**Coffee table with drawer and lower shelf**

**Who and why**
- For households that want cups and books on top, remote controls and magazines out of sight, and baskets below.
- Joins a pale-oak living-room range with fine lengthwise lines round its table tops.

**Size and looks**
- Top at least 1,350 × 600 mm; whole table within 1,700 × 800 mm.
- Height 400 to 510 mm, to suit sofas.
- The table's four corners rounded to at least 40 mm radius, for shins and children.
- No handles or fixings in view from sitting or standing height with the drawer shut. Gaps round the shut drawer at most 2 mm, table unloaded.
- Assembled mass at most 65 kg.

**Storage**
- Drawer inside at least 700 × 320 × 45 mm. At least 300 mm of its depth comes clear of the top, so that A4 magazines lift out.
- Opens with one hand, from anywhere along its front.
- Baskets 185 mm high fit on the shelf.

**Loads and use**
- Top: 900 N anywhere. Shelf: 20 kg spread evenly, sag at most 4 mm. Drawer: 8 kg.
- No tipping with the loaded drawer fully out and 200 N pressing down on the middle of its front.
- Heated homes, 30 to 65% relative humidity; feet must not scratch floors.
- Strength and stability tested to EN 12521 (domestic tables).

**Delivery**
- Packed height at most 350 mm. The buyer assembles it with one hand tool.

**Making and cost**
- 1,500 a year, in batches of 100 to 200.
- Factory cost at most €320, for a shop price near €890.
- Made by a furniture factory working in solid wood and sheet. Its profile cutters run on straight lengths only; it has no cutter to shape the edge of an assembled top.

## Design

**What has to share the height**

The brief allows 400 to 510 mm. From the floor I stack a 34 mm gap, a 42 mm shelf, 209 mm for baskets, a 140 mm drawer case and a 32 mm top: 457 mm. The case is a 90 mm opening between two 25 mm rails. The top is 1,520 × 710 mm.

Three loads matter: 900 N on the top's front edge, where the drawer leaves no wall beneath; a hand leaning on the open drawer; and a press at the far end of a very wide drawer front.

**A wide top that must not move**

A solid oak top 32 mm thick weighs 1.52 × 0.71 × 0.032 × 700 = 24 kg. Its middle 640 mm also swells by about 6 mm for a 4% change in moisture (0.25% per percent). I use an 18 mm veneered plywood panel in solid oak edging instead. It saves about 9 kg, can be glued down all round, and costs less than wide solid oak.

The range's lines become five reeds. As no cutter can run round the assembled top, the edging is moulded straight and mitred, and its corners are routed on the strips. The factory's profile cutters follow no curve, so before release it must show that a router can cut the reeds round these corners; otherwise they must be bought in. Each strip is 50 mm wide, enough to contain the 50 mm corner radius. A dowel aligns each mitre. The panel's seats are routed with its show face down, so variations in sheet thickness don't disturb the flush joint.

**The edge over the drawer**

The front edge spans 1,386 mm between posts. At 900 N the bending moment is 900 × 1.386 / 4 = 312 Nm. The 72 × 25 mm upper rail alone would see 42 MPa. Glued to the edging it forms a beam 57 mm deep; counting only 50 mm of width, the stress falls to 12 MPa. Cleats locate the case under the top and add glue area. A 40 × 41 mm beech stiffener crosses the middle.

**Opening a drawer that has no handle**

A finger slot would break the 2 mm gap limit, so the drawer opens by a push. A bought magnetic latch behind its middle releases after 3 mm and throws the front out 37 mm, which is 31 mm beyond the rails and enough to grip.

A ball slide normally shuts with its members flush, leaving no inward travel. I fix the cabinet members 5 mm further back than the shut drawer's members. The front has 7 mm free behind it.

The front is 1,383 mm wide, so 30 N at its end twists the drawer with 30 × 0.69 = 21 Nm. Two side slides carry the weight. A third lies flat under the middle, where its tracks resist that twist in their strong direction.

**How wide and how far**

A full-width box would put its slides in line with the post bolts. I set the plywood slide bearers 230 mm in from the posts, leaving 288 mm in front of each bolt head in the case for a driver. The box is 864 mm wide outside and 832 mm inside.

Slides 550 mm long would fit the case, but a 550 mm stroke would bring the tipping force down to about 200 N, with no margin. With 400 mm slides and 400 mm of stroke, the fixed part of the table, about 49 kg, resists with 49 × 9.81 × 0.323 = 155 Nm about the front feet. The drawer and 8 kg inside use about 28 Nm. At a lever of 0.415 m, 127 Nm allows about 310 N on the front.

**Posts that come off for the carton**

Fixed posts would make a carton over 457 mm high. With posts and shelf removed, the parts stack to 172 + 42 + 62 = 276 mm.

Each post takes three M8 bolts on its inner diagonal: two through a case block, one through a shelf block. A 2 mm gap between block and post lets each bolt pull the post hard against the rails' square ends. The distance between shelf and case bolts braces the post against the sideways pushes of EN 12521. At 4 Nm a bolt pulls 4 / (0.2 × 0.008) = 2,500 N. A 24 mm washer spreads this to 6.4 MPa on the wood, and a lock washer takes up slack as wood shrinks, but with far less force, so the assembly sheet must have the buyer retighten the bolts after the first winter.

**Shelf**

A 12 mm veneered panel is glued into rebated oak rails, with two beech ribs beneath. Each long rail carries 100 N of the 20 kg. Without the panel's help it sags 5 × 100 × 1,386³ / (384 × 11,000 × 122,000) = 2.6 mm. Panel and ribs add about 0.3 mm.

**Materials and processes for 1,500 a year**

The cost aim keeps solid oak to seen edges, posts, rails and the drawer front. Hidden strips and drawer walls are beech. Case blocks and bearers are birch plywood, which holds the drawer opening's height as humidity changes.

Rails, edging and drawer walls are moulded in long lengths, so each keeps one section with grooves running through. They are then sawn and drilled in jigs. Posts are laminated, moulded and routed with flats, so that the drill starts square. Panels are cut and routed from sheet. Slides, latch, inserts, bolts, screws, dowels and plastic glides are bought.

**Order of assembly**

1. Close the mitred edging round the top panel; glue and screw on the cleats.
2. Join the long rails to the stiffener and guide rail. Build the case in a jig with dummy posts, check its diagonals and glue it to the upturned top.
3. Glue up the drawer box and shelf, then lacquer. Fit inserts and glides to the posts.
4. Fit the drawer, align the flat guide, and shim the front to even gaps before tightening its screws.
5. The buyer bolts the posts loosely to the shelf, lowers the case between them and tightens all twelve bolts with one 5 mm key.

**Check against the brief**

- **Size:** met, 1,520 × 710 × 457 mm.
- **Corners:** met, 50 mm on the top and 45 mm on the posts.
- **Hidden fixings:** met with the drawer shut; screw and bolt heads then show only from underneath. Opening the drawer uncovers the front's screws and some of the slides'.
- **Drawer gaps:** met as drawn, 1.5 mm behind the eased edges, and about 1.8 mm above and below if the front's moisture falls by 3%. That leaves under 0.2 mm for setting the front, so the gaps are to be measured at 30% humidity.
- **Mass:** estimated at 55 kg, to be weighed.
- **Drawer room:** met, 832 × 379 × 52 mm behind the front's screw heads, with 345 mm clear of the top. The slides need a true travel of 405 mm; with only 400 mm the stroke falls to 395 mm.
- **One-handed opening:** to be tested. A press at the extreme end needs an estimated 4.2 mm of the 5 mm available.
- **Basket height:** met, 209 mm.
- **900 N on the top:** met for bending strength, at 12 MPa on the front edge and 11 MPa in the stiffener under the middle (900 × 0.543 / 4 = 122 Nm), against 30 MPa for D30 hardwood. Beside the stiffener, a 300 mm strip of the panel sees 8.5 MPa (900 × 0.61 / 4 = 137 Nm), well within plywood's strength. The drawer gap may close by about 1 mm; to be tested.
- **Shelf:** met, about 2.9 mm of added sag under 20 kg at first, before counting the help that the glued panel gives the rails. Creep can add 80% over the years, but 100 mm of panel at half of oak's stiffness doubles the rail's: (1.3 + 0.3) × 1.8 = 2.9 mm against 4 mm.
- **8 kg in the drawer:** met by slides rated at 50 kg a pair.
- **Tipping:** met on estimated mass, about 310 N against 200 N. That lean puts about 90 Nm on each side slide. This is the price of a long stroke: slides rated at 35 kg a pair would be good for only about 70 Nm each, and a drawer that gives way could bring down whoever leans on it. The slides are therefore rated at 50 kg a pair, good for 25 × 9.81 × 0.4 = 98 Nm each. That is barely above the estimated 90 Nm, so their survival is to be tested, and the test must be passed before release; they may cost more.
- **Humidity:** the wide panels are veneered board; the finished table is to be tested.
- **Floors:** met, plastic glides stand 2 mm proud.
- **EN 12521:** to be tested.
- **Packed height:** met, 276 mm before padding.
- **One tool:** met, one 5 mm key turns all twelve bolts.
- **Cost:** not costed; parts and labour must be priced against the €320 before release. Veneered sheet, beech in hidden places, repeated sections and bought hardware serve it.

One more weak spot is the slim lower front rail. Lifting the table by its middle with 250 N may close the drawer gap by an estimated 1.4 mm, so the assembly sheet tells the buyer to lift the table by its ends.

design.py (build123d, millimetres) builds the pieces and their assembly, and ends with product, the parts list, where each made piece names the folder of its shop programs.

FILE: design.py
"""Oak coffee table with a push-to-open drawer and a lower shelf; posts and shelf bolt on."""
from math import asin, cos, degrees, radians, sqrt

from build123d import *


# Top
LENGTH, DEPTH, HEIGHT = 1520, 710, 457
TOP_T, TOP_R, OVERHANG = 32, 50, 5
REEDS = 5
ROOT_R = 3  # between the reeds
TOP_PANEL_T, EDGING_W, EDGING_LIP = 18, 50, 35  # veneered panel in a rebated edging with dowelled mitres
MITRE_DOWEL_R = 35  # from the corner's centre
SEAT, SEAT_PLAY = 2, 1  # the panels' seats are sized from the show face, so that any sheet lies flush
# Posts
POST, POST_R, ARRIS_R, FOOT_R = 62, 45, 3, 2
FLAT_DEPTH, FLAT_RELIEF = 12, 2  # flats on the inner corner, and their room round the blocks
GLIDE_D, GLIDE_T, GLIDE_H, GLIDE_AT = 20, 5, 2, 35  # screw-on glide, let in so that it stands 2 proud
# Case; a set-back is measured from the posts' outer faces
RAIL_H, RAIL_SETBACK, EDGE_R = 25, 6, 1.5
OPENING_H, APRON_SETBACK = 90, 12
LONG_RAIL_W, END_RAIL_W, APRON_T, GROOVE_DEPTH, GLUE_FIT = 72, 55, 12, 8, 0.2
BLOCK_T, BLOCK_GAP, BOLT_PITCH = 40, 2, 50  # the gap lets the bolts draw the post onto the rails
BEARER_T, BEARER_INSET = 18, 230  # a power driver fits between bearer and bolts
LAP_INSET, LAP_PITCH, BLOCK_DOWEL_INSET = 11, 17, 20  # each lap of a block or bearer on a rail has a dowel and a screw
CLEAT_L, CLEAT_W, CLEAT_H, CLEAT_X, CLEAT_PITCH = 220, 22, 32, 300, 160
STIFFENER_W, GUIDE_RAIL_W = 40, 40
# Shelf
SHELF_Z, SHELF_T, SHELF_SETBACK = 34, 42, 13
SHELF_PANEL_T, SHELF_RAIL_W, SHELF_LIP, NOTCH_PLAY = 12, 30, 10, 0.5
RIB_W, RIB_X, RIB_SEAT_W, SHELF_SCREW_X = 40, 230, 64, 40
RIB_PLAY = 0.5  # at each end of a rib, the stiffener and the guide rail, so that they don't hold the rails apart
DOWEL_D, DOWEL_L, DOWEL_PITCH = 8, 36, 20
# Drawer
FRONT_GAP = 1.5
FRONT_T, FRONT_SCREW_PITCH, FRONT_SCREWS = 19, 250, 4
ADJUST = 2  # each way: the front is set on shims in its opening, and the guide to the side slides
WALL_T, WALL_H, BOTTOM_T, BATTEN_T, BATTEN_W = 16, 70, 6, 12, 50
TONGUE, BOTTOM_IN = 8, 5  # dado-and-rebate corners, bottom in grooves
# Ball slides of the 45 x 12.7 series: one at each side carries the drawer; a third, flat under its middle, guides it against racking
SLIDE_L, SLIDE_H, SLIDE_W, SLIDE_WEB = 400, 45, 12.7, 3
SLIDE_FLOAT = 0.4  # half of the 0.8 of extra width that a slide takes up
STROKE = 400  # short enough that the table stands when the open drawer is leant on
CABINET_HOLES, DRAWER_HOLES, DRAWER_SLOTS = (-128, -32, 144), (-176, 0, 176), (-152, 152)  # from the slide's middle
# Each member: y of its web and of its lips, height outside and inside; with its stop lugs
CABINET_CHANNEL, MIDDLE_CHANNEL, DRAWER_CHANNEL = (0, 11, SLIDE_H, 42), (3.1, 11, 41.8, 24.2), (SLIDE_W, 6.2, 24, 21)
LUG, RUNNER_STOP, CATCH = 8, -80, -100  # the catch is a sprung lever that snaps in, drawn as a lug
# One magnetic push latch behind the middle of the drawer; the spare travel lets a push at either end of the front free it
PUSH, OVER_TRAVEL, PUSH_ROOM, EJECT = 3, 5, 7, 37  # to free the latch, to the stops, behind the front; the latch's throw
LATCH_L, LATCH_W, LATCH_H, LATCH_AXIS, LATCH_WALL = 70, 20, 29, 19, 3
LATCH_TAIL, LATCH_SCREWS = 40, (10, 30)  # its fixing flange
PLUNGER_D, COLLAR_D, PLUNGER_PLAY, STRIKE_D, STRIKE_T = 12, 15, 0.2, 18, 2
# Fasteners: 4 mm wood screws, M8 bolts in screw-in inserts
SCREW_D, HEAD_D, CLEAR_D, PILOT_D, TIP_ROOM = 4, 8, 4.5, 2.8, 1
CASE_SCREW, SHORT_SCREW, SLIDE_SCREW = 45, 30, 14  # lengths
WASHER_HEAD_D, WASHER_HEAD_H = 14, 3  # of the front's screws
BOLT_D, BOLT_L, BOLT_HOLE = 8, 60, 9  # tightened to 4 Nm
BOLT_HEAD_D, BOLT_HEAD_H, KEY = 14, 4.4, 5  # ISO 7380
WASHER_BORE, WASHER_D, WASHER_T = 8.4, 24, 2  # ISO 7093, wide enough not to sink into the wood
LOCK_D, LOCK_T = 16, 0.5  # DIN 137, drawn flat
INSERT_D, INSERT_L, INSERT_HOLE, INSERT_DEPTH = 14, 25, 12, 28  # drawn without its driving socket

# Heights above the floor
TOP_Z, TOP_PANEL_Z = HEIGHT - TOP_T, HEIGHT - TOP_PANEL_T
OPENING_Z = TOP_Z - RAIL_H - OPENING_H / 2  # middle of the drawer opening
RAIL_Z = OPENING_Z - OPENING_H / 2 - RAIL_H
TOP_LEDGE, SHELF_LEDGE = TOP_T - TOP_PANEL_T + SEAT, SHELF_T - SHELF_PANEL_T + SEAT
SHELF_BOLT_Z = SHELF_Z + SHELF_LEDGE / 2
BOLT_ZS = (SHELF_BOLT_Z, OPENING_Z - BOLT_PITCH / 2, OPENING_Z + BOLT_PITCH / 2)
FLATS = ((SHELF_Z, SHELF_Z + SHELF_LEDGE + FLAT_RELIEF), (RAIL_Z + RAIL_H - FLAT_RELIEF, TOP_Z))
# The posts' inner corners, and places measured outward from them
POST_X, POST_Y = LENGTH / 2 - OVERHANG - POST, DEPTH / 2 - OVERHANG - POST
RAIL_OUT, APRON_OUT, SHELF_OUT = POST - RAIL_SETBACK, POST - APRON_SETBACK, POST - SHELF_SETBACK
LONG_IN, END_IN = RAIL_OUT - LONG_RAIL_W, RAIL_OUT - END_RAIL_W
SHELF_IN, SHELF_PANEL_OUT = SHELF_OUT - SHELF_RAIL_W, SHELF_OUT - SHELF_LIP
LAP_END = APRON_OUT - FRONT_T - PUSH_ROOM  # blocks and bearers lap the rails this far
LAP_LINE = LAP_END - LAP_INSET
BLOCK_OUT = FLAT_DEPTH - BLOCK_GAP  # along the diagonal
BLOCK_IN = BLOCK_OUT - BLOCK_T
BEARER_X = POST_X - BEARER_INSET - BEARER_T / 2
# Reeds, from the line through the centres of the top's corners
REED_R = TOP_T / REEDS / 2
REED_Y = TOP_R - REED_R
REED_ANGLE = degrees(asin(REED_R / (REED_R + ROOT_R)))  # where a reed runs into the root
# Drawer box; it lies on the guide
BOX_W, BOX_D = 2 * (BEARER_X - BEARER_T / 2 - SLIDE_W - SLIDE_FLOAT), SLIDE_L + 2 * PUSH_ROOM
BOX_Y, BOX_Z = -POST_Y - APRON_OUT + FRONT_T + BOX_D / 2, RAIL_Z + RAIL_H + SLIDE_W + SLIDE_FLOAT + WALL_H / 2
INSIDE_W, INSIDE_D = BOX_W - 2 * WALL_T, BOX_D - 2 * WALL_T
BOTTOM_Z, SLIDE_Z, STRIKE_Z = BATTEN_T - WALL_H / 2, OPENING_Z - BOX_Z, TOP_Z - RAIL_H - LATCH_AXIS - BOX_Z  # from the walls' middle
SLIDE_Y = BOX_Y + OVER_TRAVEL  # middle of the cabinet members: a slide closes flush, so they stand back by the spare travel
LATCH_Y = BOX_Y + BOX_D / 2 + STRIKE_T + PUSH_ROOM  # the nose of its body
FRONT_SCREW_XS = [(i - (FRONT_SCREWS - 1) / 2) * FRONT_SCREW_PITCH for i in range(FRONT_SCREWS)]
CLEAT_SCREWS = (-CLEAT_PITCH / 2, CLEAT_PITCH / 2)

# Frames with y outward: of the four sides, the four posts and their diagonals
BACK, FRONT = (Rot(0, 0, a) * Pos(0, POST_Y) for a in (0, 180))
LEFT, RIGHT = (Rot(0, 0, a) * Pos(0, POST_X) for a in (90, -90))
CORNERS = [Pos(x * POST_X, y * POST_Y) * Rot(0, 0, a) for x, y, a in ((1, 1, 0), (-1, 1, 90), (-1, -1, 180), (1, -1, 270))]
DIAGONAL = Rot(0, 0, -45)
CLEATS = [side * Pos(x, LONG_IN - CLEAT_W / 2) for side in (FRONT, BACK) for x in (-CLEAT_X, CLEAT_X)] + [
    side * Pos(0, END_IN - CLEAT_W / 2) for side in (LEFT, RIGHT)]
TOP_SCREWS = [(cleat * Pos(x, 0)).position for cleat in CLEATS for x in CLEAT_SCREWS]
UP, DOWN, OUTWARD, INWARD = (0, 0, 1), (0, 0, -1), (0, 1, 0), (0, -1, 0)


def hole(at, along, d, depth, countersink=0):
    """A hole by its mouth and direction; it also places its screw."""
    return dict(at=tuple(at), along=tuple(along), d=d, depth=depth, countersink=countersink)


def clearance(at, along, thickness):
    return hole(at, along, CLEAR_D, thickness, HEAD_D)


def pilot(at, along, bite):
    return hole(at, along, PILOT_D, bite + TIP_ROOM)


def dowel_hole(at, along):
    return hole(at, along, DOWEL_D, DOWEL_L / 2 + TIP_ROOM)


def drill(holes):
    """Sinks the holes into the piece that is being built."""
    for h in holes:
        with Locations(Plane(h["at"], z_dir=-Vector(h["along"]))):
            if h["countersink"]:
                CounterSinkHole(h["d"] / 2, h["countersink"] / 2, h["depth"], 90)
            else:
                Hole(h["d"] / 2, h["depth"])


def dowel_pair(x, y, z):
    """Holes in a rail's inner edge for the end of a cross piece."""
    return [dowel_hole((x + s * DOWEL_PITCH / 2, y, z), OUTWARD) for s in (-1, 1)]


def end_dowels(size, z=0):
    """Their mates in both ends of the cross piece."""
    return [dowel_hole((s * size[0] / 2, t * DOWEL_PITCH / 2, z), (-s, 0, 0)) for s in (-1, 1) for t in (-1, 1)]


def rail_laps(half, shift):
    """Places of the dowels (shift 0) or screws in a rail of this half length: corner blocks, and bearers on the long rails."""
    laps = [(half - BLOCK_DOWEL_INSET - shift, LAP_LINE)] + [(BEARER_X, LAP_LINE - shift)] * (half == POST_X)
    return [(s * x, y) for s in (-1, 1) for x, y in laps]


def rail_screws(half):
    return [clearance((x, y, 0), UP, RAIL_H) for x, y in rail_laps(half, LAP_PITCH)]


def rail_holes(half):
    dowels = [dowel_hole((x, y, RAIL_H), DOWN) for x, y in rail_laps(half, 0)]
    return rail_screws(half) + dowels + CROSS_DOWELS * (half == POST_X)


def lap_holes(dowels, screws):
    """Dowel holes, then pilots, in the lower and upper edges of a block or bearer."""
    edges = ((-OPENING_H / 2, UP), (OPENING_H / 2, DOWN))
    return ([dowel_hole((x, y, z), way) for x, y in dowels for z, way in edges],
            [pilot((x, y, z), way, CASE_SCREW - RAIL_H) for x, y in screws for z, way in edges])


def block_laps(inset):
    return [(s * (LAP_LINE + inset) / sqrt(2), (LAP_LINE - inset) / sqrt(2)) for s in (-1, 1)]


def mitre_holes(length):
    r = MITRE_DOWEL_R / sqrt(2)
    return [dowel_hole((s * (length / 2 - TOP_R + r), r, TOP_T / 2), Vector(-s, 1).normalized()) for s in (-1, 1)]


def shelf_rail_holes(half):
    inset = SHELF_SCREW_X * sqrt(2) - SHELF_IN
    bite = CASE_SCREW - (SHELF_IN * sqrt(2) - SHELF_SCREW_X - BLOCK_IN)
    holes = [pilot((s * (half - inset), SHELF_IN, SHELF_LEDGE / 2), Vector(s, 1).normalized(), bite) for s in (-1, 1)]
    return holes + RIB_DOWELS * (half == POST_X)


# Plain boards: length, width (y) and height (z)
APRON_H, CROSS_L = OPENING_H + 2 * (GROOVE_DEPTH - GLUE_FIT), 2 * (POST_Y + LONG_IN - RIB_PLAY)
BACK_APRON, END_APRON = (2 * POST_X, APRON_T, APRON_H), (2 * POST_Y, APRON_T, APRON_H)
TOP_PANEL = (LENGTH - 2 * EDGING_LIP, DEPTH - 2 * EDGING_LIP, TOP_PANEL_T)
BEARER = (2 * (POST_Y + LAP_END), BEARER_T, OPENING_H)
CLEAT = (CLEAT_L, CLEAT_W, CLEAT_H)
STIFFENER, GUIDE_RAIL = (CROSS_L, STIFFENER_W, RAIL_H + TOP_LEDGE), (CROSS_L, GUIDE_RAIL_W, RAIL_H)
RIB = (2 * (POST_Y + SHELF_IN - RIB_PLAY), RIB_W, SHELF_LEDGE)
DRAWER_FRONT = (2 * (POST_X - FRONT_GAP), FRONT_T, OPENING_H - 2 * FRONT_GAP)
DRAWER_BOTTOM = (INSIDE_W + 2 * (BOTTOM_IN - GLUE_FIT), INSIDE_D + 2 * (BOTTOM_IN - GLUE_FIT), BOTTOM_T)
BATTEN = (INSIDE_D, BATTEN_W, BATTEN_T)

# Holes
CROSS_DOWELS = dowel_pair(0, LONG_IN, RAIL_H / 2)
RIB_DOWELS = [h for x in (-RIB_X, RIB_X) for h in dowel_pair(x, SHELF_IN, SHELF_LEDGE / 2)]
TOP_PANEL_HOLES = [pilot(at, UP, CASE_SCREW - CLEAT_H) for at in TOP_SCREWS]
INSERT_HOLES = [hole((FLAT_DEPTH / sqrt(2), FLAT_DEPTH / sqrt(2), z), Vector(1, 1).normalized(), INSERT_HOLE, INSERT_DEPTH) for z in BOLT_ZS]
GLIDE_RECESS = hole((GLIDE_AT, GLIDE_AT, GLIDE_H), UP, GLIDE_D + 1, GLIDE_T - GLIDE_H)
GLIDE_PILOT = pilot((GLIDE_AT, GLIDE_AT, GLIDE_H), UP, SHORT_SCREW)
BLOCK_DOWELS, BLOCK_PILOTS = lap_holes(block_laps(BLOCK_DOWEL_INSET), block_laps(BLOCK_DOWEL_INSET + LAP_PITCH))
CASE_BLOCK_HOLES = [hole((0, BLOCK_IN, s * BOLT_PITCH / 2), OUTWARD, BOLT_HOLE, BLOCK_T) for s in (-1, 1)] + BLOCK_DOWELS + BLOCK_PILOTS
SHELF_BLOCK_HOLES = [hole((0, BLOCK_IN, 0), OUTWARD, BOLT_HOLE, BLOCK_T)] + [
    clearance((s * SHELF_SCREW_X, BLOCK_IN, 0), OUTWARD, BLOCK_T) for s in (-1, 1)]
BEARER_DOWELS, BEARER_PILOTS = lap_holes(*[[(s * (POST_Y + y), 0) for s in (-1, 1)] for y in (LAP_LINE, LAP_LINE - LAP_PITCH)])
# A bearer is drilled for the slide from both ends, so that it goes in either way round
BEARER_HOLES = BEARER_DOWELS + BEARER_PILOTS + [
    hole((s * (SLIDE_Y + x), -BEARER_T / 2, 0), OUTWARD, PILOT_D, BEARER_T) for x in CABINET_HOLES for s in (-1, 1)]
CLEAT_HOLES = [clearance((x, 0, -CLEAT_H / 2), UP, CLEAT_H) for x in CLEAT_SCREWS]
STIFFENER_HOLES = end_dowels(STIFFENER, -TOP_LEDGE / 2) + [
    pilot((LATCH_Y + LATCH_L + x, 0, -STIFFENER[2] / 2), UP, SLIDE_SCREW - LATCH_WALL) for x in LATCH_SCREWS]
GUIDE_RAIL_HOLES = end_dowels(GUIDE_RAIL) + [pilot((SLIDE_Y + x, 0, RAIL_H / 2), DOWN, SLIDE_SCREW - SLIDE_WEB) for x in CABINET_HOLES]
RIB_HOLES = end_dowels(RIB)
FRONT_HOLES = [pilot((x, FRONT_T / 2, 0), INWARD, SHORT_SCREW - WALL_T) for x in FRONT_SCREW_XS]
INNER_FRONT_HOLES = [hole((x, 0, SLIDE_Z), OUTWARD, SCREW_D + 2 * ADJUST, WALL_T) for x in FRONT_SCREW_XS]
BACK_HOLES = [pilot((0, WALL_T, STRIKE_Z), INWARD, SLIDE_SCREW - STRIKE_T)]
SIDE_HOLES = [pilot((x, WALL_T, SLIDE_Z), INWARD, SLIDE_SCREW - SLIDE_WEB) for x in DRAWER_HOLES]
BATTEN_HOLES = [hole((x, 0, -BATTEN_T / 2), UP, PILOT_D, BATTEN_T) for x in DRAWER_SLOTS]
LATCH_HOLES = [clearance((0, LATCH_L + y, -LATCH_WALL), UP, LATCH_WALL) for y in LATCH_SCREWS]
LOW = (Align.MIN, Align.MIN)


# Moulded sections
def post_section():
    with BuildSketch() as section:
        Rectangle(POST, POST, align=LOW)
        fillet(section.vertices().sort_by(lambda v: v.X + v.Y)[-1], POST_R)
        fillet([v for v in section.vertices() if v.X in (0, POST) and v.Y in (0, POST)], ARRIS_R)
    return section.sketch


def edging_section():
    back, lip = TOP_R - EDGING_W, TOP_R - EDGING_LIP
    root_y = REED_Y + (REED_R + ROOT_R) * cos(radians(REED_ANGLE))
    with BuildSketch() as section:
        with BuildLine():
            for i in range(REEDS):
                below, above = 90 if i == 0 else REED_ANGLE, 90 if i == REEDS - 1 else REED_ANGLE
                CenterArc((REED_Y, (2 * i + 1) * REED_R), REED_R, -below, below + above)
            for i in range(1, REEDS):
                CenterArc((root_y, 2 * i * REED_R), ROOT_R, 180 - REED_ANGLE, 2 * REED_ANGLE)
            Polyline((REED_Y, 0), (back, 0), (back, TOP_LEDGE), (lip, TOP_LEDGE), (lip, TOP_T), (REED_Y, TOP_T))
        make_face()
    return section.sketch


def rail_section(width, grooved):
    with BuildSketch() as section:
        with Locations((RAIL_OUT - width, 0)):
            RectangleRounded(width, RAIL_H, EDGE_R, align=LOW)
        if grooved:
            with Locations((APRON_OUT - APRON_T / 2, RAIL_H)):
                Rectangle(APRON_T + GLUE_FIT, 2 * GROOVE_DEPTH, mode=Mode.SUBTRACT)
    return section.sketch


def shelf_rail_section():
    with BuildSketch() as section:
        with Locations((SHELF_IN, 0)):
            Rectangle(SHELF_RAIL_W, SHELF_T, align=LOW)
        fillet(section.vertices().group_by(Axis.X)[-1], EDGE_R)
        with Locations((SHELF_IN, SHELF_LEDGE)):
            Rectangle(SHELF_RAIL_W - SHELF_LIP, SHELF_T, align=LOW, mode=Mode.SUBTRACT)
    return section.sketch


def wall_section():
    with BuildSketch() as section:
        RectangleRounded(WALL_T, WALL_H, EDGE_R, align=(Align.MIN, Align.CENTER))
        with Locations((0, BOTTOM_Z)):
            Rectangle(BOTTOM_IN, BOTTOM_T + GLUE_FIT, align=LOW, mode=Mode.SUBTRACT)
    return section.sketch


# What stays of the panels' undersides between their seats
def top_fields():
    with BuildSketch() as fields:
        Rectangle(LENGTH - 2 * (EDGING_W + SEAT_PLAY), DEPTH - 2 * (EDGING_W + SEAT_PLAY))
        Rectangle(STIFFENER_W + 2 * SEAT_PLAY, DEPTH, mode=Mode.SUBTRACT)
    return fields.sketch


def shelf_fields():
    reach = SHELF_IN - SEAT_PLAY
    with BuildSketch() as fields:
        Rectangle(2 * (POST_X + reach), 2 * (POST_Y + reach))
        chamfer(fields.vertices(), 2 * reach - (BLOCK_IN - SEAT_PLAY) * sqrt(2))
        with GridLocations(2 * RIB_X, 0, 2, 1):
            Rectangle(RIB_SEAT_W, DEPTH, mode=Mode.SUBTRACT)
    return fields.sketch


# Wooden pieces
def board(size, holes=()):
    with BuildPart() as piece:
        Box(*size)
        drill(holes)
    return piece.part


def moulding(section, half, holes):
    with BuildPart() as piece:
        with BuildSketch(Plane.YZ):
            add(section)
        extrude(amount=half, both=True)
        drill(holes)
    return piece.part


def edging(length):
    """Reeded strip that turns through half a corner at each end, to the mitre."""
    # With no reed cutter to run round the glued top, the corners are cut on the strips, and dowels bring them into line
    straight, section = length / 2 - TOP_R, edging_section()
    with BuildPart() as piece:
        with BuildSketch(Plane.YZ):
            add(section)
        extrude(amount=straight, both=True)
        for s in (-1, 1):
            with BuildSketch(Plane.YZ.offset(s * straight)):
                add(section)
            revolve(axis=Axis((s * straight, 0, 0), (0, 0, -s)), revolution_arc=45)
        with Locations((0, TOP_R - EDGING_LIP, TOP_LEDGE)):
            Box(length, EDGING_W, TOP_T, align=(Align.CENTER, Align.MAX, Align.MIN), mode=Mode.SUBTRACT)
        drill(mitre_holes(length))
    return piece.part


def make_long_edging():
    return edging(LENGTH)


def make_end_edging():
    return edging(DEPTH)


def make_top_panel():
    with BuildPart() as piece:
        with BuildSketch(Plane.XY.offset(SEAT)):
            Rectangle(*TOP_PANEL[:2])
        extrude(amount=TOP_PANEL_T - SEAT)
        extrude(top_fields(), SEAT, UP)
        drill(TOP_PANEL_HOLES)
    return piece.part


def make_post():
    with BuildPart() as piece:
        with BuildSketch(Plane.XY.offset(GLIDE_H)):
            add(post_section())
        extrude(amount=TOP_Z - GLIDE_H)
        fillet(piece.faces().sort_by(Axis.Z)[0].edges(), FOOT_R)
        for low, high in FLATS:
            with Locations(DIAGONAL * Pos(0, 0, low)):
                Box(POST, 2 * FLAT_DEPTH, high - low, align=(Align.CENTER, Align.CENTER, Align.MIN), mode=Mode.SUBTRACT)
        drill([*INSERT_HOLES, GLIDE_RECESS, GLIDE_PILOT])
    return piece.part


def make_front_rail():
    return moulding(rail_section(LONG_RAIL_W, grooved=False), POST_X, rail_holes(POST_X))


def make_back_rail():
    return moulding(rail_section(LONG_RAIL_W, grooved=True), POST_X, rail_holes(POST_X))


def make_end_rail():
    return moulding(rail_section(END_RAIL_W, grooved=True), POST_Y, rail_holes(POST_Y))


def make_back_apron():
    return board(BACK_APRON)


def make_end_apron():
    return board(END_APRON)

def corner_block(height, reach, holes):
    """Mitred block whose ends lie `reach` outward of the post's inner faces."""
    with BuildPart() as piece:
        with BuildSketch():
            with Locations((0, BLOCK_IN)):
                Trapezoid(2 * (reach * sqrt(2) - BLOCK_IN), BLOCK_T, 45, align=(Align.CENTER, Align.MIN))
        extrude(amount=height / 2, both=True)
        drill(holes)
    return piece.part


def make_case_block():
    return corner_block(OPENING_H, LAP_END, CASE_BLOCK_HOLES)

def make_shelf_block():
    return corner_block(SHELF_LEDGE, SHELF_IN, SHELF_BLOCK_HOLES)


def make_bearer():
    return board(BEARER, BEARER_HOLES)


def make_cleat():
    return board(CLEAT, CLEAT_HOLES)


def make_stiffener():
    return board(STIFFENER, STIFFENER_HOLES)


def make_guide_rail():
    return board(GUIDE_RAIL, GUIDE_RAIL_HOLES)


def make_shelf_panel():
    with BuildPart() as piece:
        with BuildSketch(Plane.XY.offset(SEAT)):
            Rectangle(2 * (POST_X + SHELF_PANEL_OUT), 2 * (POST_Y + SHELF_PANEL_OUT))
            with GridLocations(2 * POST_X + POST, 2 * POST_Y + POST, 2, 2):
                RectangleRounded(POST + 2 * NOTCH_PLAY, POST + 2 * NOTCH_PLAY, ARRIS_R + NOTCH_PLAY, mode=Mode.SUBTRACT)
        extrude(amount=SHELF_PANEL_T - SEAT)
        extrude(shelf_fields(), SEAT, UP)
    return piece.part


def make_long_shelf_rail():
    return moulding(shelf_rail_section(), POST_X, shelf_rail_holes(POST_X))


def make_end_shelf_rail():
    return moulding(shelf_rail_section(), POST_Y, shelf_rail_holes(POST_Y))


def make_shelf_rib():
    return board(RIB, RIB_HOLES)


def make_drawer_front():
    with BuildPart() as piece:
        Box(*DRAWER_FRONT)
        fillet(piece.edges().filter_by(Axis.X), EDGE_R)
        drill(FRONT_HOLES)
    return piece.part


def make_drawer_side():
    """y = 0 is the inner face; a dado near each end takes a cross wall's tongue."""
    with BuildPart() as piece:
        add(moulding(wall_section(), BOX_D / 2, SIDE_HOLES))
        with GridLocations(INSIDE_D + TONGUE, 0, 2, 1):
            Box(TONGUE + GLUE_FIT, 2 * TONGUE, WALL_H, mode=Mode.SUBTRACT)
    return piece.part


def cross_wall(holes):
    """y = 0 is the inner face; a rebate leaves a tongue at each end."""
    half = INSIDE_W / 2 + TONGUE - GLUE_FIT
    with BuildPart() as piece:
        add(moulding(wall_section(), half, holes))
        with Locations((0, TONGUE)):
            with GridLocations(INSIDE_W + TONGUE, 0, 2, 1):
                Box(TONGUE, WALL_T, WALL_H, align=(Align.CENTER, Align.MIN, Align.CENTER), mode=Mode.SUBTRACT)
    return piece.part


def make_drawer_inner_front():
    return cross_wall(INNER_FRONT_HOLES)


def make_drawer_back():
    return cross_wall(BACK_HOLES)


def make_drawer_bottom():
    return board(DRAWER_BOTTOM)


def make_batten():
    return board(BATTEN, BATTEN_HOLES)


# Bought pieces
def slide_member(start, end, height, hollow, lugs, sunk=(), access=()):
    """A channel along x, from y = start (its web) to y = end, with stop lugs; the balls are left undrawn."""
    way = 1 if end > start else -1
    floor = start + way * SLIDE_WEB
    with BuildPart() as piece:
        with BuildSketch(Plane.YZ):
            with Locations(((start + end) / 2, 0)):
                Rectangle(abs(end - start), height)
            with Locations(((floor + end) / 2, 0)):
                Rectangle(abs(end - floor), hollow, mode=Mode.SUBTRACT)
        extrude(amount=SLIDE_L / 2, both=True)
        with Locations(*[(x, floor) for x in lugs]):
            Box(LUG, 2 * SLIDE_WEB, LUG)
        drill([clearance((x, floor, 0), (0, -way, 0), SLIDE_WEB) for x in sunk])
        drill([hole((x, start, 0), OUTWARD, HEAD_D + 1, SLIDE_W) for x in access])
    return piece.part


def make_cabinet_member():
    return slide_member(*CABINET_CHANNEL, [RUNNER_STOP], CABINET_HOLES)


def make_middle_member():
    with BuildPart() as piece:
        add(slide_member(*MIDDLE_CHANNEL, [CATCH], access=CABINET_HOLES))
        with Locations((RUNNER_STOP + STROKE / 4, 0)):
            Box(STROKE / 2 + LUG, 2 * SLIDE_W, LUG + 1, mode=Mode.SUBTRACT)
    return piece.part


def make_drawer_member():
    """The side slides are screwed through its round holes, the guide through its cross slots."""
    with BuildPart() as piece:
        add(slide_member(*DRAWER_CHANNEL, [CATCH - LUG, CATCH + LUG + OVER_TRAVEL + STROKE / 2], DRAWER_HOLES))
        for width, depth, taper in ((CLEAR_D, SLIDE_WEB, 0), (HEAD_D, (HEAD_D - CLEAR_D) / 2, 45)):
            with BuildSketch(Plane.XZ.offset(SLIDE_WEB - SLIDE_W)):
                with Locations(*[(x, 0) for x in DRAWER_SLOTS]):
                    SlotCenterToCenter(2 * ADJUST, width, rotation=90)
            extrude(amount=-depth, taper=taper, mode=Mode.SUBTRACT)
    return piece.part


def make_latch_body():
    """Hangs under z = 0 with its nose at y = 0; spring and heart-shaped cam are left undrawn."""
    hanging = (Align.CENTER, Align.MIN, Align.MAX)
    with BuildPart() as piece:
        Box(LATCH_W, LATCH_L, LATCH_H, align=hanging)
        Box(LATCH_W, LATCH_L + LATCH_TAIL, LATCH_WALL, align=hanging)
        with Locations(Plane((0, LATCH_L - LATCH_WALL, -LATCH_AXIS), z_dir=INWARD)):
            for d, length in ((PLUNGER_D, LATCH_L), (COLLAR_D, LATCH_WALL + OVER_TRAVEL + EJECT)):
                Cylinder((d + PLUNGER_PLAY) / 2, length, align=(Align.CENTER, Align.CENTER, Align.MIN), mode=Mode.SUBTRACT)
        drill(LATCH_HOLES)
    return piece.part


def turned(*outline):
    with BuildPart() as piece:
        with BuildSketch(Plane.XZ):
            Polygon(*outline, align=None)
        revolve(axis=Axis.Z)
    return piece.part


def make_latch_plunger():
    """The magnet is in its tip, at z = 0."""
    r, collar, end = PLUNGER_D / 2, COLLAR_D / 2, PUSH_ROOM + LATCH_L - LATCH_WALL - OVER_TRAVEL
    return turned((0, 0), (r, 0), (r, end - LATCH_WALL), (collar, end - LATCH_WALL), (collar, end), (0, end))


def make_strike_plate():
    with BuildPart() as piece:
        Cylinder(STRIKE_D / 2, STRIKE_T, align=(Align.CENTER, Align.CENTER, Align.MAX))
        drill([clearance((0, 0, 0), DOWN, STRIKE_T)])
    return piece.part


def make_screw(length):
    r = SCREW_D / 2
    return turned((0, 0), (0, -length), (r, 1.2 * SCREW_D - length), (r, r - HEAD_D / 2), (HEAD_D / 2, 0))


def make_front_screw():
    r, head, rim = SCREW_D / 2, HEAD_D / 2, WASHER_HEAD_H / 3
    return turned((0, WASHER_HEAD_H), (0, -SHORT_SCREW), (r, 1.2 * SCREW_D - SHORT_SCREW), (r, 0),
                  (WASHER_HEAD_D / 2, 0), (WASHER_HEAD_D / 2, rim), (head, rim), (head - rim, WASHER_HEAD_H))


def make_bolt():
    with BuildPart() as piece:
        Cylinder(BOLT_HEAD_D / 2, BOLT_HEAD_H, align=(Align.CENTER, Align.CENTER, Align.MIN))
        fillet(piece.edges().sort_by(Axis.Z)[-1], 0.8 * BOLT_HEAD_H)
        Cylinder(BOLT_D / 2, BOLT_L, align=(Align.CENTER, Align.CENTER, Align.MAX))
        with BuildSketch(Plane.XY.offset(BOLT_HEAD_H)):
            RegularPolygon(KEY / 2, 6, major_radius=False)
        extrude(amount=-KEY / 2, mode=Mode.SUBTRACT)
    return piece.part


def make_ring(bore, outside, height):
    return turned((bore / 2, 0), (outside / 2, 0), (outside / 2, height), (bore / 2, height))


def make_glide():
    """The screw's head lies as deep as the glide stands proud."""
    r, head, bore = GLIDE_D / 2, HEAD_D / 2, CLEAR_D / 2
    return turned((head, 0), (r - 1, 0), (r, 1), (r, GLIDE_T), (bore, GLIDE_T), (bore, GLIDE_H + head - bore), (head, GLIDE_H))


def make_dowel():
    return turned((0, -DOWEL_L / 2), (DOWEL_D / 2, -DOWEL_L / 2), (DOWEL_D / 2, DOWEL_L / 2), (0, DOWEL_L / 2))


def seats(places, holes):
    """Where the fasteners of these holes stand, shank along the hole, in each copy of their piece."""
    return [place * Plane(h["at"], z_dir=-Vector(h["along"])).location for place in places for h in holes]


if __name__ == "__main__":
    LONG, ENDS, QUARTER = (FRONT, BACK), (LEFT, RIGHT), Rot(0, 0, 90)
    LEVELS = (Pos(0, 0, RAIL_Z), Pos(0, 0, TOP_Z) * Rot(0, 180, 0))
    front_rails, back_rails = ([side * level for level in LEVELS] for side in LONG)
    end_rails = [side * level for level in LEVELS for side in ENDS]
    on_edge, in_groove = Pos(0, POST + OVERHANG - TOP_R, TOP_Z), Pos(0, APRON_OUT - APRON_T / 2, OPENING_Z)
    case_blocks = [corner * DIAGONAL * Pos(0, 0, OPENING_Z) for corner in CORNERS]
    shelf_blocks = [corner * DIAGONAL * Pos(0, 0, SHELF_BOLT_Z) for corner in CORNERS]
    long_edgings, long_shelf_rails = ([side * place for side in LONG] for place in (on_edge, Pos(0, 0, SHELF_Z)))
    bearers = [Pos(x, 0, OPENING_Z) * QUARTER for x in (BEARER_X, -BEARER_X)]
    cleats = [place * Pos(0, 0, TOP_PANEL_Z - CLEAT_H / 2) for place in CLEATS]
    box = Pos(0, BOX_Y, BOX_Z)
    inner_front = box * Rot(0, 0, 180) * Pos(0, INSIDE_D / 2)
    slides = [Pos(0, SLIDE_Y, OPENING_Z) * QUARTER * Rot(a, 0, 0) * Pos(0, BEARER_T / 2 - BEARER_X) for a in (0, 180)]
    slides.append(Pos(0, SLIDE_Y, RAIL_Z + RAIL_H) * QUARTER * Rot(90, 0, 0))  # the guide
    drawer_members = [slide * Pos(-OVER_TRAVEL, SLIDE_FLOAT) for slide in slides]
    latch, strike = Pos(0, LATCH_Y, TOP_Z - RAIL_H), box * Pos(0, BOX_D / 2 + STRIKE_T, STRIKE_Z) * Rot(-90, 0, 0)
    bolt_axes = [corner * DIAGONAL * Pos(0, 0, z) * Rot(90, 0, 0) for z in BOLT_ZS for corner in CORNERS]  # z inward
    case_seats = seats(front_rails + back_rails, rail_screws(POST_X)) + seats(end_rails, rail_screws(POST_Y))
    cabinet_seats = seats(slides, [clearance((x, SLIDE_WEB, 0), INWARD, SLIDE_WEB) for x in CABINET_HOLES])
    drawer_seats = [place * Pos(x, SLIDE_W - SLIDE_WEB) * Rot(90, 0, 0)
                    for place, xs in zip(drawer_members, (DRAWER_HOLES, DRAWER_HOLES, DRAWER_SLOTS)) for x in xs]
    mitre_seats = seats(long_edgings, mitre_holes(LENGTH))

    def copies(piece, places):
        return [place * piece for place in places]

    assembly = Compound(children=[
        Pos(0, 0, TOP_PANEL_Z) * make_top_panel(),  # Top panel-1
        *copies(make_long_edging(), long_edgings),  # Long edging
        *copies(make_end_edging(), [side * on_edge for side in ENDS]),  # End edging
        *copies(make_post(), CORNERS),  # Post
        *copies(make_front_rail(), front_rails),  # Front rail
        *copies(make_back_rail(), back_rails),  # Back rail
        *copies(make_end_rail(), end_rails),  # End rail
        BACK * in_groove * make_back_apron(),  # Back apron-1
        *copies(make_end_apron(), [side * in_groove for side in ENDS]),  # End apron
        *copies(make_case_block(), case_blocks),  # Case block
        *copies(make_bearer(), bearers),  # Bearer
        *copies(make_cleat(), cleats),  # Cleat
        Pos(0, 0, TOP_Z + (TOP_LEDGE - RAIL_H) / 2) * QUARTER * make_stiffener(),  # Stiffener-1
        Pos(0, 0, RAIL_Z + RAIL_H / 2) * QUARTER * make_guide_rail(),  # Guide rail-1
        Pos(0, 0, SHELF_Z + SHELF_T - SHELF_PANEL_T) * make_shelf_panel(),  # Shelf panel-1
        *copies(make_long_shelf_rail(), long_shelf_rails),  # Long shelf rail
        *copies(make_end_shelf_rail(), [side * Pos(0, 0, SHELF_Z) for side in ENDS]),  # End shelf rail
        *copies(make_shelf_rib(), [Pos(x, 0, SHELF_BOLT_Z) * QUARTER for x in (-RIB_X, RIB_X)]),  # Shelf rib
        *copies(make_shelf_block(), shelf_blocks),  # Shelf block
        box * Pos(0, -(BOX_D + FRONT_T) / 2, SLIDE_Z) * make_drawer_front(),  # Drawer front-1
        inner_front * make_drawer_inner_front(),  # Drawer inner front-1
        box * Pos(0, INSIDE_D / 2) * make_drawer_back(),  # Drawer back-1
        *copies(make_drawer_side(), [box * Rot(0, 0, a) * Pos(0, INSIDE_W / 2) for a in (-90, 90)]),  # Drawer side
        box * Pos(0, 0, BOTTOM_Z + BOTTOM_T / 2) * make_drawer_bottom(),  # Drawer bottom-1
        box * Pos(0, 0, BOTTOM_Z - BATTEN_T / 2) * QUARTER * make_batten(),  # Batten-1
        *copies(make_cabinet_member(), slides),  # Cabinet member
        *copies(make_middle_member(), slides),  # Middle member
        *copies(make_drawer_member(), drawer_members),  # Drawer member
        latch * make_latch_body(),  # Latch body-1
        strike * make_latch_plunger(),  # Latch plunger-1
        strike * make_strike_plate(),  # Strike plate-1
        *copies(make_screw(SLIDE_SCREW), seats([latch], LATCH_HOLES) + [strike]),  # Latch screw
        *copies(make_screw(SLIDE_SCREW), cabinet_seats[:6]),  # Bearer screw
        *copies(make_screw(SLIDE_SCREW), cabinet_seats[6:]),  # Guide screw
        *copies(make_screw(SLIDE_SCREW), drawer_seats),  # Drawer screw
        *copies(make_front_screw(), seats([inner_front], INNER_FRONT_HOLES)),  # Front screw
        *copies(make_screw(CASE_SCREW), case_seats),  # Case screw
        *copies(make_screw(CASE_SCREW), seats(cleats, CLEAT_HOLES)),  # Top screw
        *copies(make_screw(CASE_SCREW), seats(shelf_blocks, SHELF_BLOCK_HOLES[1:])),  # Shelf screw
        *copies(make_dowel(), seats(long_shelf_rails, RIB_DOWELS)),  # Dowel
        *copies(make_dowel(), mitre_seats),  # Mitre dowel
        *copies(make_dowel(), seats(front_rails + back_rails, CROSS_DOWELS)),  # Rail dowel
        *copies(make_dowel(), seats(case_blocks, BLOCK_DOWELS) + seats(bearers, BEARER_DOWELS)),  # Lap dowel
        *copies(make_ring(BOLT_D, INSERT_D, INSERT_L), [a * Pos(0, 0, -FLAT_DEPTH - INSERT_L) for a in bolt_axes]),  # Insert
        *copies(make_ring(WASHER_BORE, WASHER_D, WASHER_T), [a * Pos(0, 0, -BLOCK_IN) for a in bolt_axes]),  # Washer
        *copies(make_ring(WASHER_BORE, LOCK_D, LOCK_T), [a * Pos(0, 0, WASHER_T - BLOCK_IN) for a in bolt_axes]),  # Lock washer
        *copies(make_bolt(), [a * Pos(0, 0, WASHER_T + LOCK_T - BLOCK_IN) for a in bolt_axes]),  # Bolt
        *copies(make_glide(), [corner * Pos(GLIDE_AT, GLIDE_AT) for corner in CORNERS]),  # Glide
        *copies(make_screw(SHORT_SCREW), seats(CORNERS, [GLIDE_PILOT])),  # Glide screw
    ])

    def names(piece, *numbers):
        return [f"{piece}-{n}" for n in numbers]

    def every(piece, count):
        return names(piece, *range(1, count + 1))

    def made(material, finish, *pieces):
        return {p: {"folder": p.lower().replace(" ", "_"), "material": material, "finish": finish} for p in pieces}

    def glue(these, those):
        return [[a, b, "glue"] for a in these for b in those]

    def dowelled(dowel, pairs):
        return [join for n, pair in enumerate(pairs, 1) for join in glue([f"{dowel}-{n}"], pair)]

    def put(these, way, travel):
        return {"put": these, "from": tuple(way), "travel": travel}

    def drive(piece, places, numbers, travel):
        """One step for each direction from which these fasteners go in."""
        ways = {}
        for n in numbers:
            way = tuple(round(c, 4) + 0 for c in Plane(places[n - 1]).z_dir)
            ways.setdefault(way, []).append(f"{piece}-{n}")
        return [put(these, way, travel) for way, these in ways.items()]

    def bolt_up(numbers, reach, drop):
        """Washers and bolts come up from below, then along their axis."""
        return [{"put": [f"{piece}-{n}"], "path": [Plane(bolt_axes[n - 1]).z_dir * reach, (0, 0, -drop)]}
                for n in numbers for piece in ("Washer", "Lock washer", "Bolt")]

    def long_rails(level):
        """The front and back rails close on the dowels of the guide rail (level 1) or the stiffener (level 2)."""
        n = 2 * level
        return [put(names("Rail dowel", n - 1, n), INWARD, 20), put(names("Rail dowel", n + 3, n + 4), OUTWARD, 20),
                put([f"Front rail-{level}"], INWARD, 20), put([f"Back rail-{level}"], OUTWARD, 20)]

    def mitre_way(n):
        return Plane(mitre_seats[n - 1]).z_dir

    TO_LEFT, TO_RIGHT = (-1, 0, 0), (1, 0, 0)
    SLIDE = {"bought": f"full-extension ball slide {SLIDE_H} x {SLIDE_L} without hold-in detent, travel {STROKE + OVER_TRAVEL} or more, 50 kg a pair", "material": "steel", "finish": "zinc steel"}
    LATCH = {"bought": f"magnetic push latch, {EJECT} throw, ejects with 18 N, holds 30 N, tip adjustable", "material": "ABS", "finish": "black plastic"}
    DRAWER = ["Drawer front-1", "Drawer inner front-1", "Drawer back-1", "Drawer bottom-1", "Batten-1", "Strike plate-1", "Latch screw-3",
              *every("Drawer side", 2), *every("Drawer member", 3), *every("Drawer screw", len(drawer_seats)), *every("Front screw", FRONT_SCREWS)]
    RUNNERS = {"right runner": 1, "left runner": 2, "guide runner": 3}

    RUN = {"type": "slide", "on": "frame", "at": [0, BOX_Y, OPENING_Z], "axis": INWARD, "range": [0, STROKE / 2]}
    # What is joined to what, in the order of the dowels
    RAILS = [names("End rail", 2, 4), every("Back rail", 2), names("End rail", 1, 3), every("Front rail", 2)]
    LAPS = [(f"Case block-{i + 1}", rail) for i in range(4) for rail in RAILS[(i + 1) % 4] + RAILS[i]] + [
        (bearer, rail) for bearer in every("Bearer", 2) for rail in RAILS[3] + RAILS[1]]
    CROSSINGS = [pair for pair in zip(RAILS[3] + RAILS[1], ["Guide rail-1", "Stiffener-1"] * 2) for _ in CROSS_DOWELS]
    MITRES = [(f"Long edging-{a}", f"End edging-{b}") for a, b in ((1, 2), (1, 1), (2, 1), (2, 2))]
    product = {
        "name": "Oak coffee table with drawer and lower shelf",
        "yearly": 1500,
        # Seen pieces list their own lacquer; top, case, shelf and drawer are sprayed after gluing, so joints are bare
        # Posts are glued up from boards, and case blocks from two sheets; each is drawn as one solid
        "pieces": {
            **made("oak", "oak", "Long edging", "End edging", "Post", "Front rail", "Back rail", "End rail", "Long shelf rail", "End shelf rail", "Drawer front"),
            **made("plywood", "oak", "Top panel", "Back apron", "End apron", "Shelf panel", "Drawer bottom"),  # bought veneered
            **made("plywood", "beech", "Case block", "Bearer"),
            **made("beech", "beech", "Shelf block", "Cleat", "Stiffener", "Guide rail", "Shelf rib", "Drawer inner front", "Drawer back", "Drawer side", "Batten"),
            "Cabinet member": {**SLIDE, "grams": 220}, "Middle member": {**SLIDE, "grams": 180}, "Drawer member": {**SLIDE, "grams": 120},
            "Latch body": {**LATCH, "grams": 35}, "Latch plunger": {**LATCH, "grams": 15},
            "Strike plate": {"bought": f"strike disc {STRIKE_D} x {STRIKE_T} for magnetic latches", "material": "steel", "finish": "zinc steel"},
            **{p: {"bought": f"WOOD {SCREW_D}x{SLIDE_SCREW}"} for p in ("Bearer screw", "Guide screw", "Drawer screw", "Latch screw")},
            **{p: {"bought": f"WOOD {SCREW_D}x{CASE_SCREW}"} for p in ("Case screw", "Top screw", "Shelf screw")},
            "Glide screw": {"bought": f"WOOD {SCREW_D}x{SHORT_SCREW}"},
            "Front screw": {"bought": f"washer-head wood screw {SCREW_D} x {SHORT_SCREW}", "material": "steel", "finish": "zinc steel", "threads": [
                {"male": True, "d": SCREW_D, "pitch": -1.8, "from": [0, 0, 0], "to": [0, 0, -SHORT_SCREW]}]},
            "Bolt": {"bought": f"ISO7380 M{BOLT_D}x{BOLT_L}"},
            "Washer": {"bought": f"large washer ISO 7093 for M{BOLT_D}", "material": "steel", "finish": "zinc steel", "grams": 6},
            "Lock washer": {"bought": f"DIN137 M{BOLT_D}"},
            **{p: {"bought": f"beech dowel {DOWEL_D} x {DOWEL_L}", "material": "beech", "finish": "beech"}
               for p in ("Dowel", "Mitre dowel", "Rail dowel", "Lap dowel")},
            "Insert": {"bought": f"screw-in insert for wood M{BOLT_D} x {INSERT_L}", "material": "zinc", "finish": "zinc", "grams": 9, "threads": [
                {"male": True, "d": INSERT_D, "pitch": -3, "from": [0, 0, INSERT_L], "to": [0, 0, 0]},
                {"male": False, "d": BOLT_D, "pitch": 1.25, "from": [0, 0, INSERT_L], "to": [0, 0, 0]}]},
            "Glide": {"bought": f"screw-on furniture glide {GLIDE_D} x {GLIDE_T}", "material": "PA6", "finish": "brown plastic", "grams": 2},
        },
        "bodies": {"frame": [], "drawer": DRAWER, "plunger": ["Latch plunger-1"],
                   **{runner: [f"Middle member-{n}"] for runner, n in RUNNERS.items()}},
        "joins": [
            *glue(["Top panel-1"], every("Long edging", 2) + every("End edging", 2)),
            *[[*pair, "glue"] for pair in MITRES + LAPS],
            *dowelled("Mitre dowel", MITRES), *dowelled("Lap dowel", LAPS), *dowelled("Rail dowel", CROSSINGS),
            *glue(["Back apron-1"], every("Back rail", 2)),
            *glue(["End apron-1"], names("End rail", 1, 3)), *glue(["End apron-2"], names("End rail", 2, 4)),
            # Top, edging and upper rail act as one beam over the drawer
            *glue(["Front rail-2"], ["Long edging-1", "Cleat-1", "Cleat-2"]), *glue(["Back rail-2"], ["Long edging-2", "Cleat-3", "Cleat-4"]),
            *glue(["End rail-3"], ["End edging-1", "Cleat-5"]), *glue(["End rail-4"], ["End edging-2", "Cleat-6"]),
            *glue(["Top panel-1"], ["Stiffener-1", *every("Cleat", len(CLEATS))]),
            *glue(["Shelf panel-1"], every("Long shelf rail", 2) + every("End shelf rail", 2) + every("Shelf rib", 2) + every("Shelf block", 4)),
            *glue(["Long shelf rail-1"], names("Shelf block", 3, 4) + names("Dowel", 1, 2, 3, 4)),
            *glue(["Long shelf rail-2"], names("Shelf block", 1, 2) + names("Dowel", 5, 6, 7, 8)),
            *glue(["End shelf rail-1"], names("Shelf block", 2, 3)), *glue(["End shelf rail-2"], names("Shelf block", 1, 4)),
            *glue(["Shelf rib-1"], names("Dowel", 3, 4, 5, 6)), *glue(["Shelf rib-2"], names("Dowel", 1, 2, 7, 8)),
            *glue(every("Drawer side", 2), ["Drawer inner front-1", "Drawer back-1"]),
            *glue(["Drawer bottom-1"], ["Drawer inner front-1", "Drawer back-1", "Batten-1", *every("Drawer side", 2)]),
        ],
        # The runners (the slides' middle members) travel half the stroke, and the drawer as far again on them
        # The drawer rides on all three, and shuts them in until it is out; it is listed on one
        # The plunger's magnet holds the drawer; the cam in the latch holds the plunger until it is pushed
        # With the catches lifted, the drawer passes its outer stop and comes out
        "joints": [
            {**RUN, "name": "right runner", "moves": "right runner"},
            *[{**RUN, "name": runner, "moves": runner, "after": {"drawer": STROKE / 2}} for runner in ("left runner", "guide runner")],
            {**RUN, "name": "drawer", "on": "right runner", "moves": "drawer", "range": [-OVER_TRAVEL, STROKE / 2],
             "holds_by": ["Strike plate-1", "Latch plunger-1"]},
            {**RUN, "name": "plunger", "moves": "plunger", "at": strike.position, "range": [-OVER_TRAVEL, EJECT]}],
        "followers": [{"joint": "plunger", "between": ["Latch plunger-1", "Strike plate-1"], "toward": 1}],
        "stops": [
            *[{"joint": runner, "at": at, "between": [f"Middle member-{n}", f"Cabinet member-{n}"]}
              for runner, n in RUNNERS.items() for at in (0, STROKE / 2)],
            *[{"joint": "drawer", "at": at, "between": ["Drawer member-1", "Middle member-1"]} for at in (-OVER_TRAVEL, STROKE / 2)]],
        # The front's screws stay slack until it has been shimmed to even gaps in the case
        # The case is built in a jig with dummy posts; the bolts stay slack until it is in, and are then tightened in turn
        "order": [
            *[{"group": f"edging {long}", "steps": [
                {"put": [f"Long edging-{long}"]}, *drive("Mitre dowel", mitre_seats, (dowel, dowel + 1), 20),
                put([f"End edging-{end}"], mitre_way(dowel), 30)]} for long, end, dowel in ((1, 2, 1), (2, 1, 3))],
            {"group": "top", "steps": [
                {"put": ["@edging 1"]}, put(["Top panel-1"], UP, 30), put(["@edging 2"], mitre_way(2), 40),
                put(every("Cleat", len(CLEATS)), DOWN, 20), put(every("Top screw", len(TOP_SCREWS)), DOWN, CASE_SCREW)]},
            {"group": "drawer", "steps": [
                {"put": ["Drawer bottom-1"]}, put(["Batten-1"], DOWN, 20),
                put(["Drawer inner front-1"], INWARD, 20), put(["Drawer back-1"], OUTWARD, 20),
                put(["Drawer side-1"], TO_RIGHT, 20), put(["Drawer side-2"], TO_LEFT, 20),
                put(["Drawer member-1"], TO_RIGHT, 20), put(["Drawer member-2"], TO_LEFT, 20), put(["Drawer member-3"], DOWN, 20),
                *drive("Drawer screw", drawer_seats, range(1, len(drawer_seats) + 1), SLIDE_SCREW),
                put(["Strike plate-1"], OUTWARD, 20), put(["Latch screw-3"], OUTWARD, SLIDE_SCREW),
                put(["Drawer front-1"], INWARD, 20), put(every("Front screw", FRONT_SCREWS), OUTWARD, SHORT_SCREW)]},
            {"group": "upper frame", "steps": [
                {"put": ["Stiffener-1"]}, put(["Latch body-1", "Latch plunger-1"], DOWN, 20),
                put(every("Latch screw", 2), DOWN, SLIDE_SCREW), *long_rails(2)]},
            {"group": "case", "steps": [
                {"put": ["Guide rail-1", "End rail-1", "End rail-2"]}, *long_rails(1),
                put(["Cabinet member-3", "Middle member-3"], UP, 20), put(every("Guide screw", 3), UP, 30),
                put(every("Lap dowel", len(LAPS))[::2], UP, 20), put(every("Case block", 4) + every("Bearer", 2), UP, 20),
                put(["Back apron-1", *every("End apron", 2)], UP, 20), put(every("Lap dowel", len(LAPS))[1::2], UP, 20),
                put(["End rail-3", "End rail-4"], UP, 20), put(["@upper frame"], UP, 40),
                *drive("Case screw", case_seats, range(1, len(case_seats) + 1), CASE_SCREW),
                put(["Cabinet member-1", "Middle member-1"], TO_LEFT, 20), put(["Cabinet member-2", "Middle member-2"], TO_RIGHT, 20),
                *drive("Bearer screw", cabinet_seats, range(1, 7), 30),
                put(["@top"], UP, 40), put(["@drawer"], INWARD, BOX_D + 50)]},
            *[{"group": f"post {n}", "steps": [
                {"put": [f"Post-{n}"]}, *drive("Insert", bolt_axes, (n, n + 4, n + 8), INSERT_L),
                put([f"Glide-{n}"], DOWN, 20), put([f"Glide screw-{n}"], DOWN, SHORT_SCREW)]} for n in range(1, 5)],
            {"put": ["Shelf panel-1"]}, put(every("Shelf rib", 2), DOWN, 20),
            put(names("Dowel", 1, 2, 3, 4), INWARD, 20), put(names("Dowel", 5, 6, 7, 8), OUTWARD, 20),
            put(["Long shelf rail-1"], INWARD, 20), put(["Long shelf rail-2"], OUTWARD, 20),
            put(["End shelf rail-1"], TO_LEFT, 30), put(["End shelf rail-2"], TO_RIGHT, 30),
            put(every("Shelf block", 4), DOWN, 40),
            *drive("Shelf screw", seats(shelf_blocks, SHELF_BLOCK_HOLES[1:]), range(1, 9), CASE_SCREW),
            *[put([f"@post {n}"], Plane(corner * DIAGONAL).y_dir, 60) for n, corner in enumerate(CORNERS, 1)],
            *bolt_up(range(1, 5), BOLT_L + 2, 30),
            put(["@case"], UP, 160),
            *bolt_up(range(12, 4, -1), BEARER_INSET, 150),
        ],
        "show": [
            {"move": {"drawer": drawer, **dict.fromkeys(RUNNERS, runners)}, "seconds": seconds}
            for drawer, runners, seconds in ((-PUSH, 0, 0.5), (EJECT, 0, 0.6), (STROKE / 2, STROKE / 2, 2.2), (-PUSH, 0, 2.2), (0, 0, 0.5))],
        "carries": [{"on": ["Top panel-1"], "newtons": 1000}, {"on": ["Shelf panel-1"], "newtons": 250}, {"on": ["Drawer bottom-1"], "newtons": 100}],
        "spec": {"size": [LENGTH, DEPTH, HEIGHT]},
    }
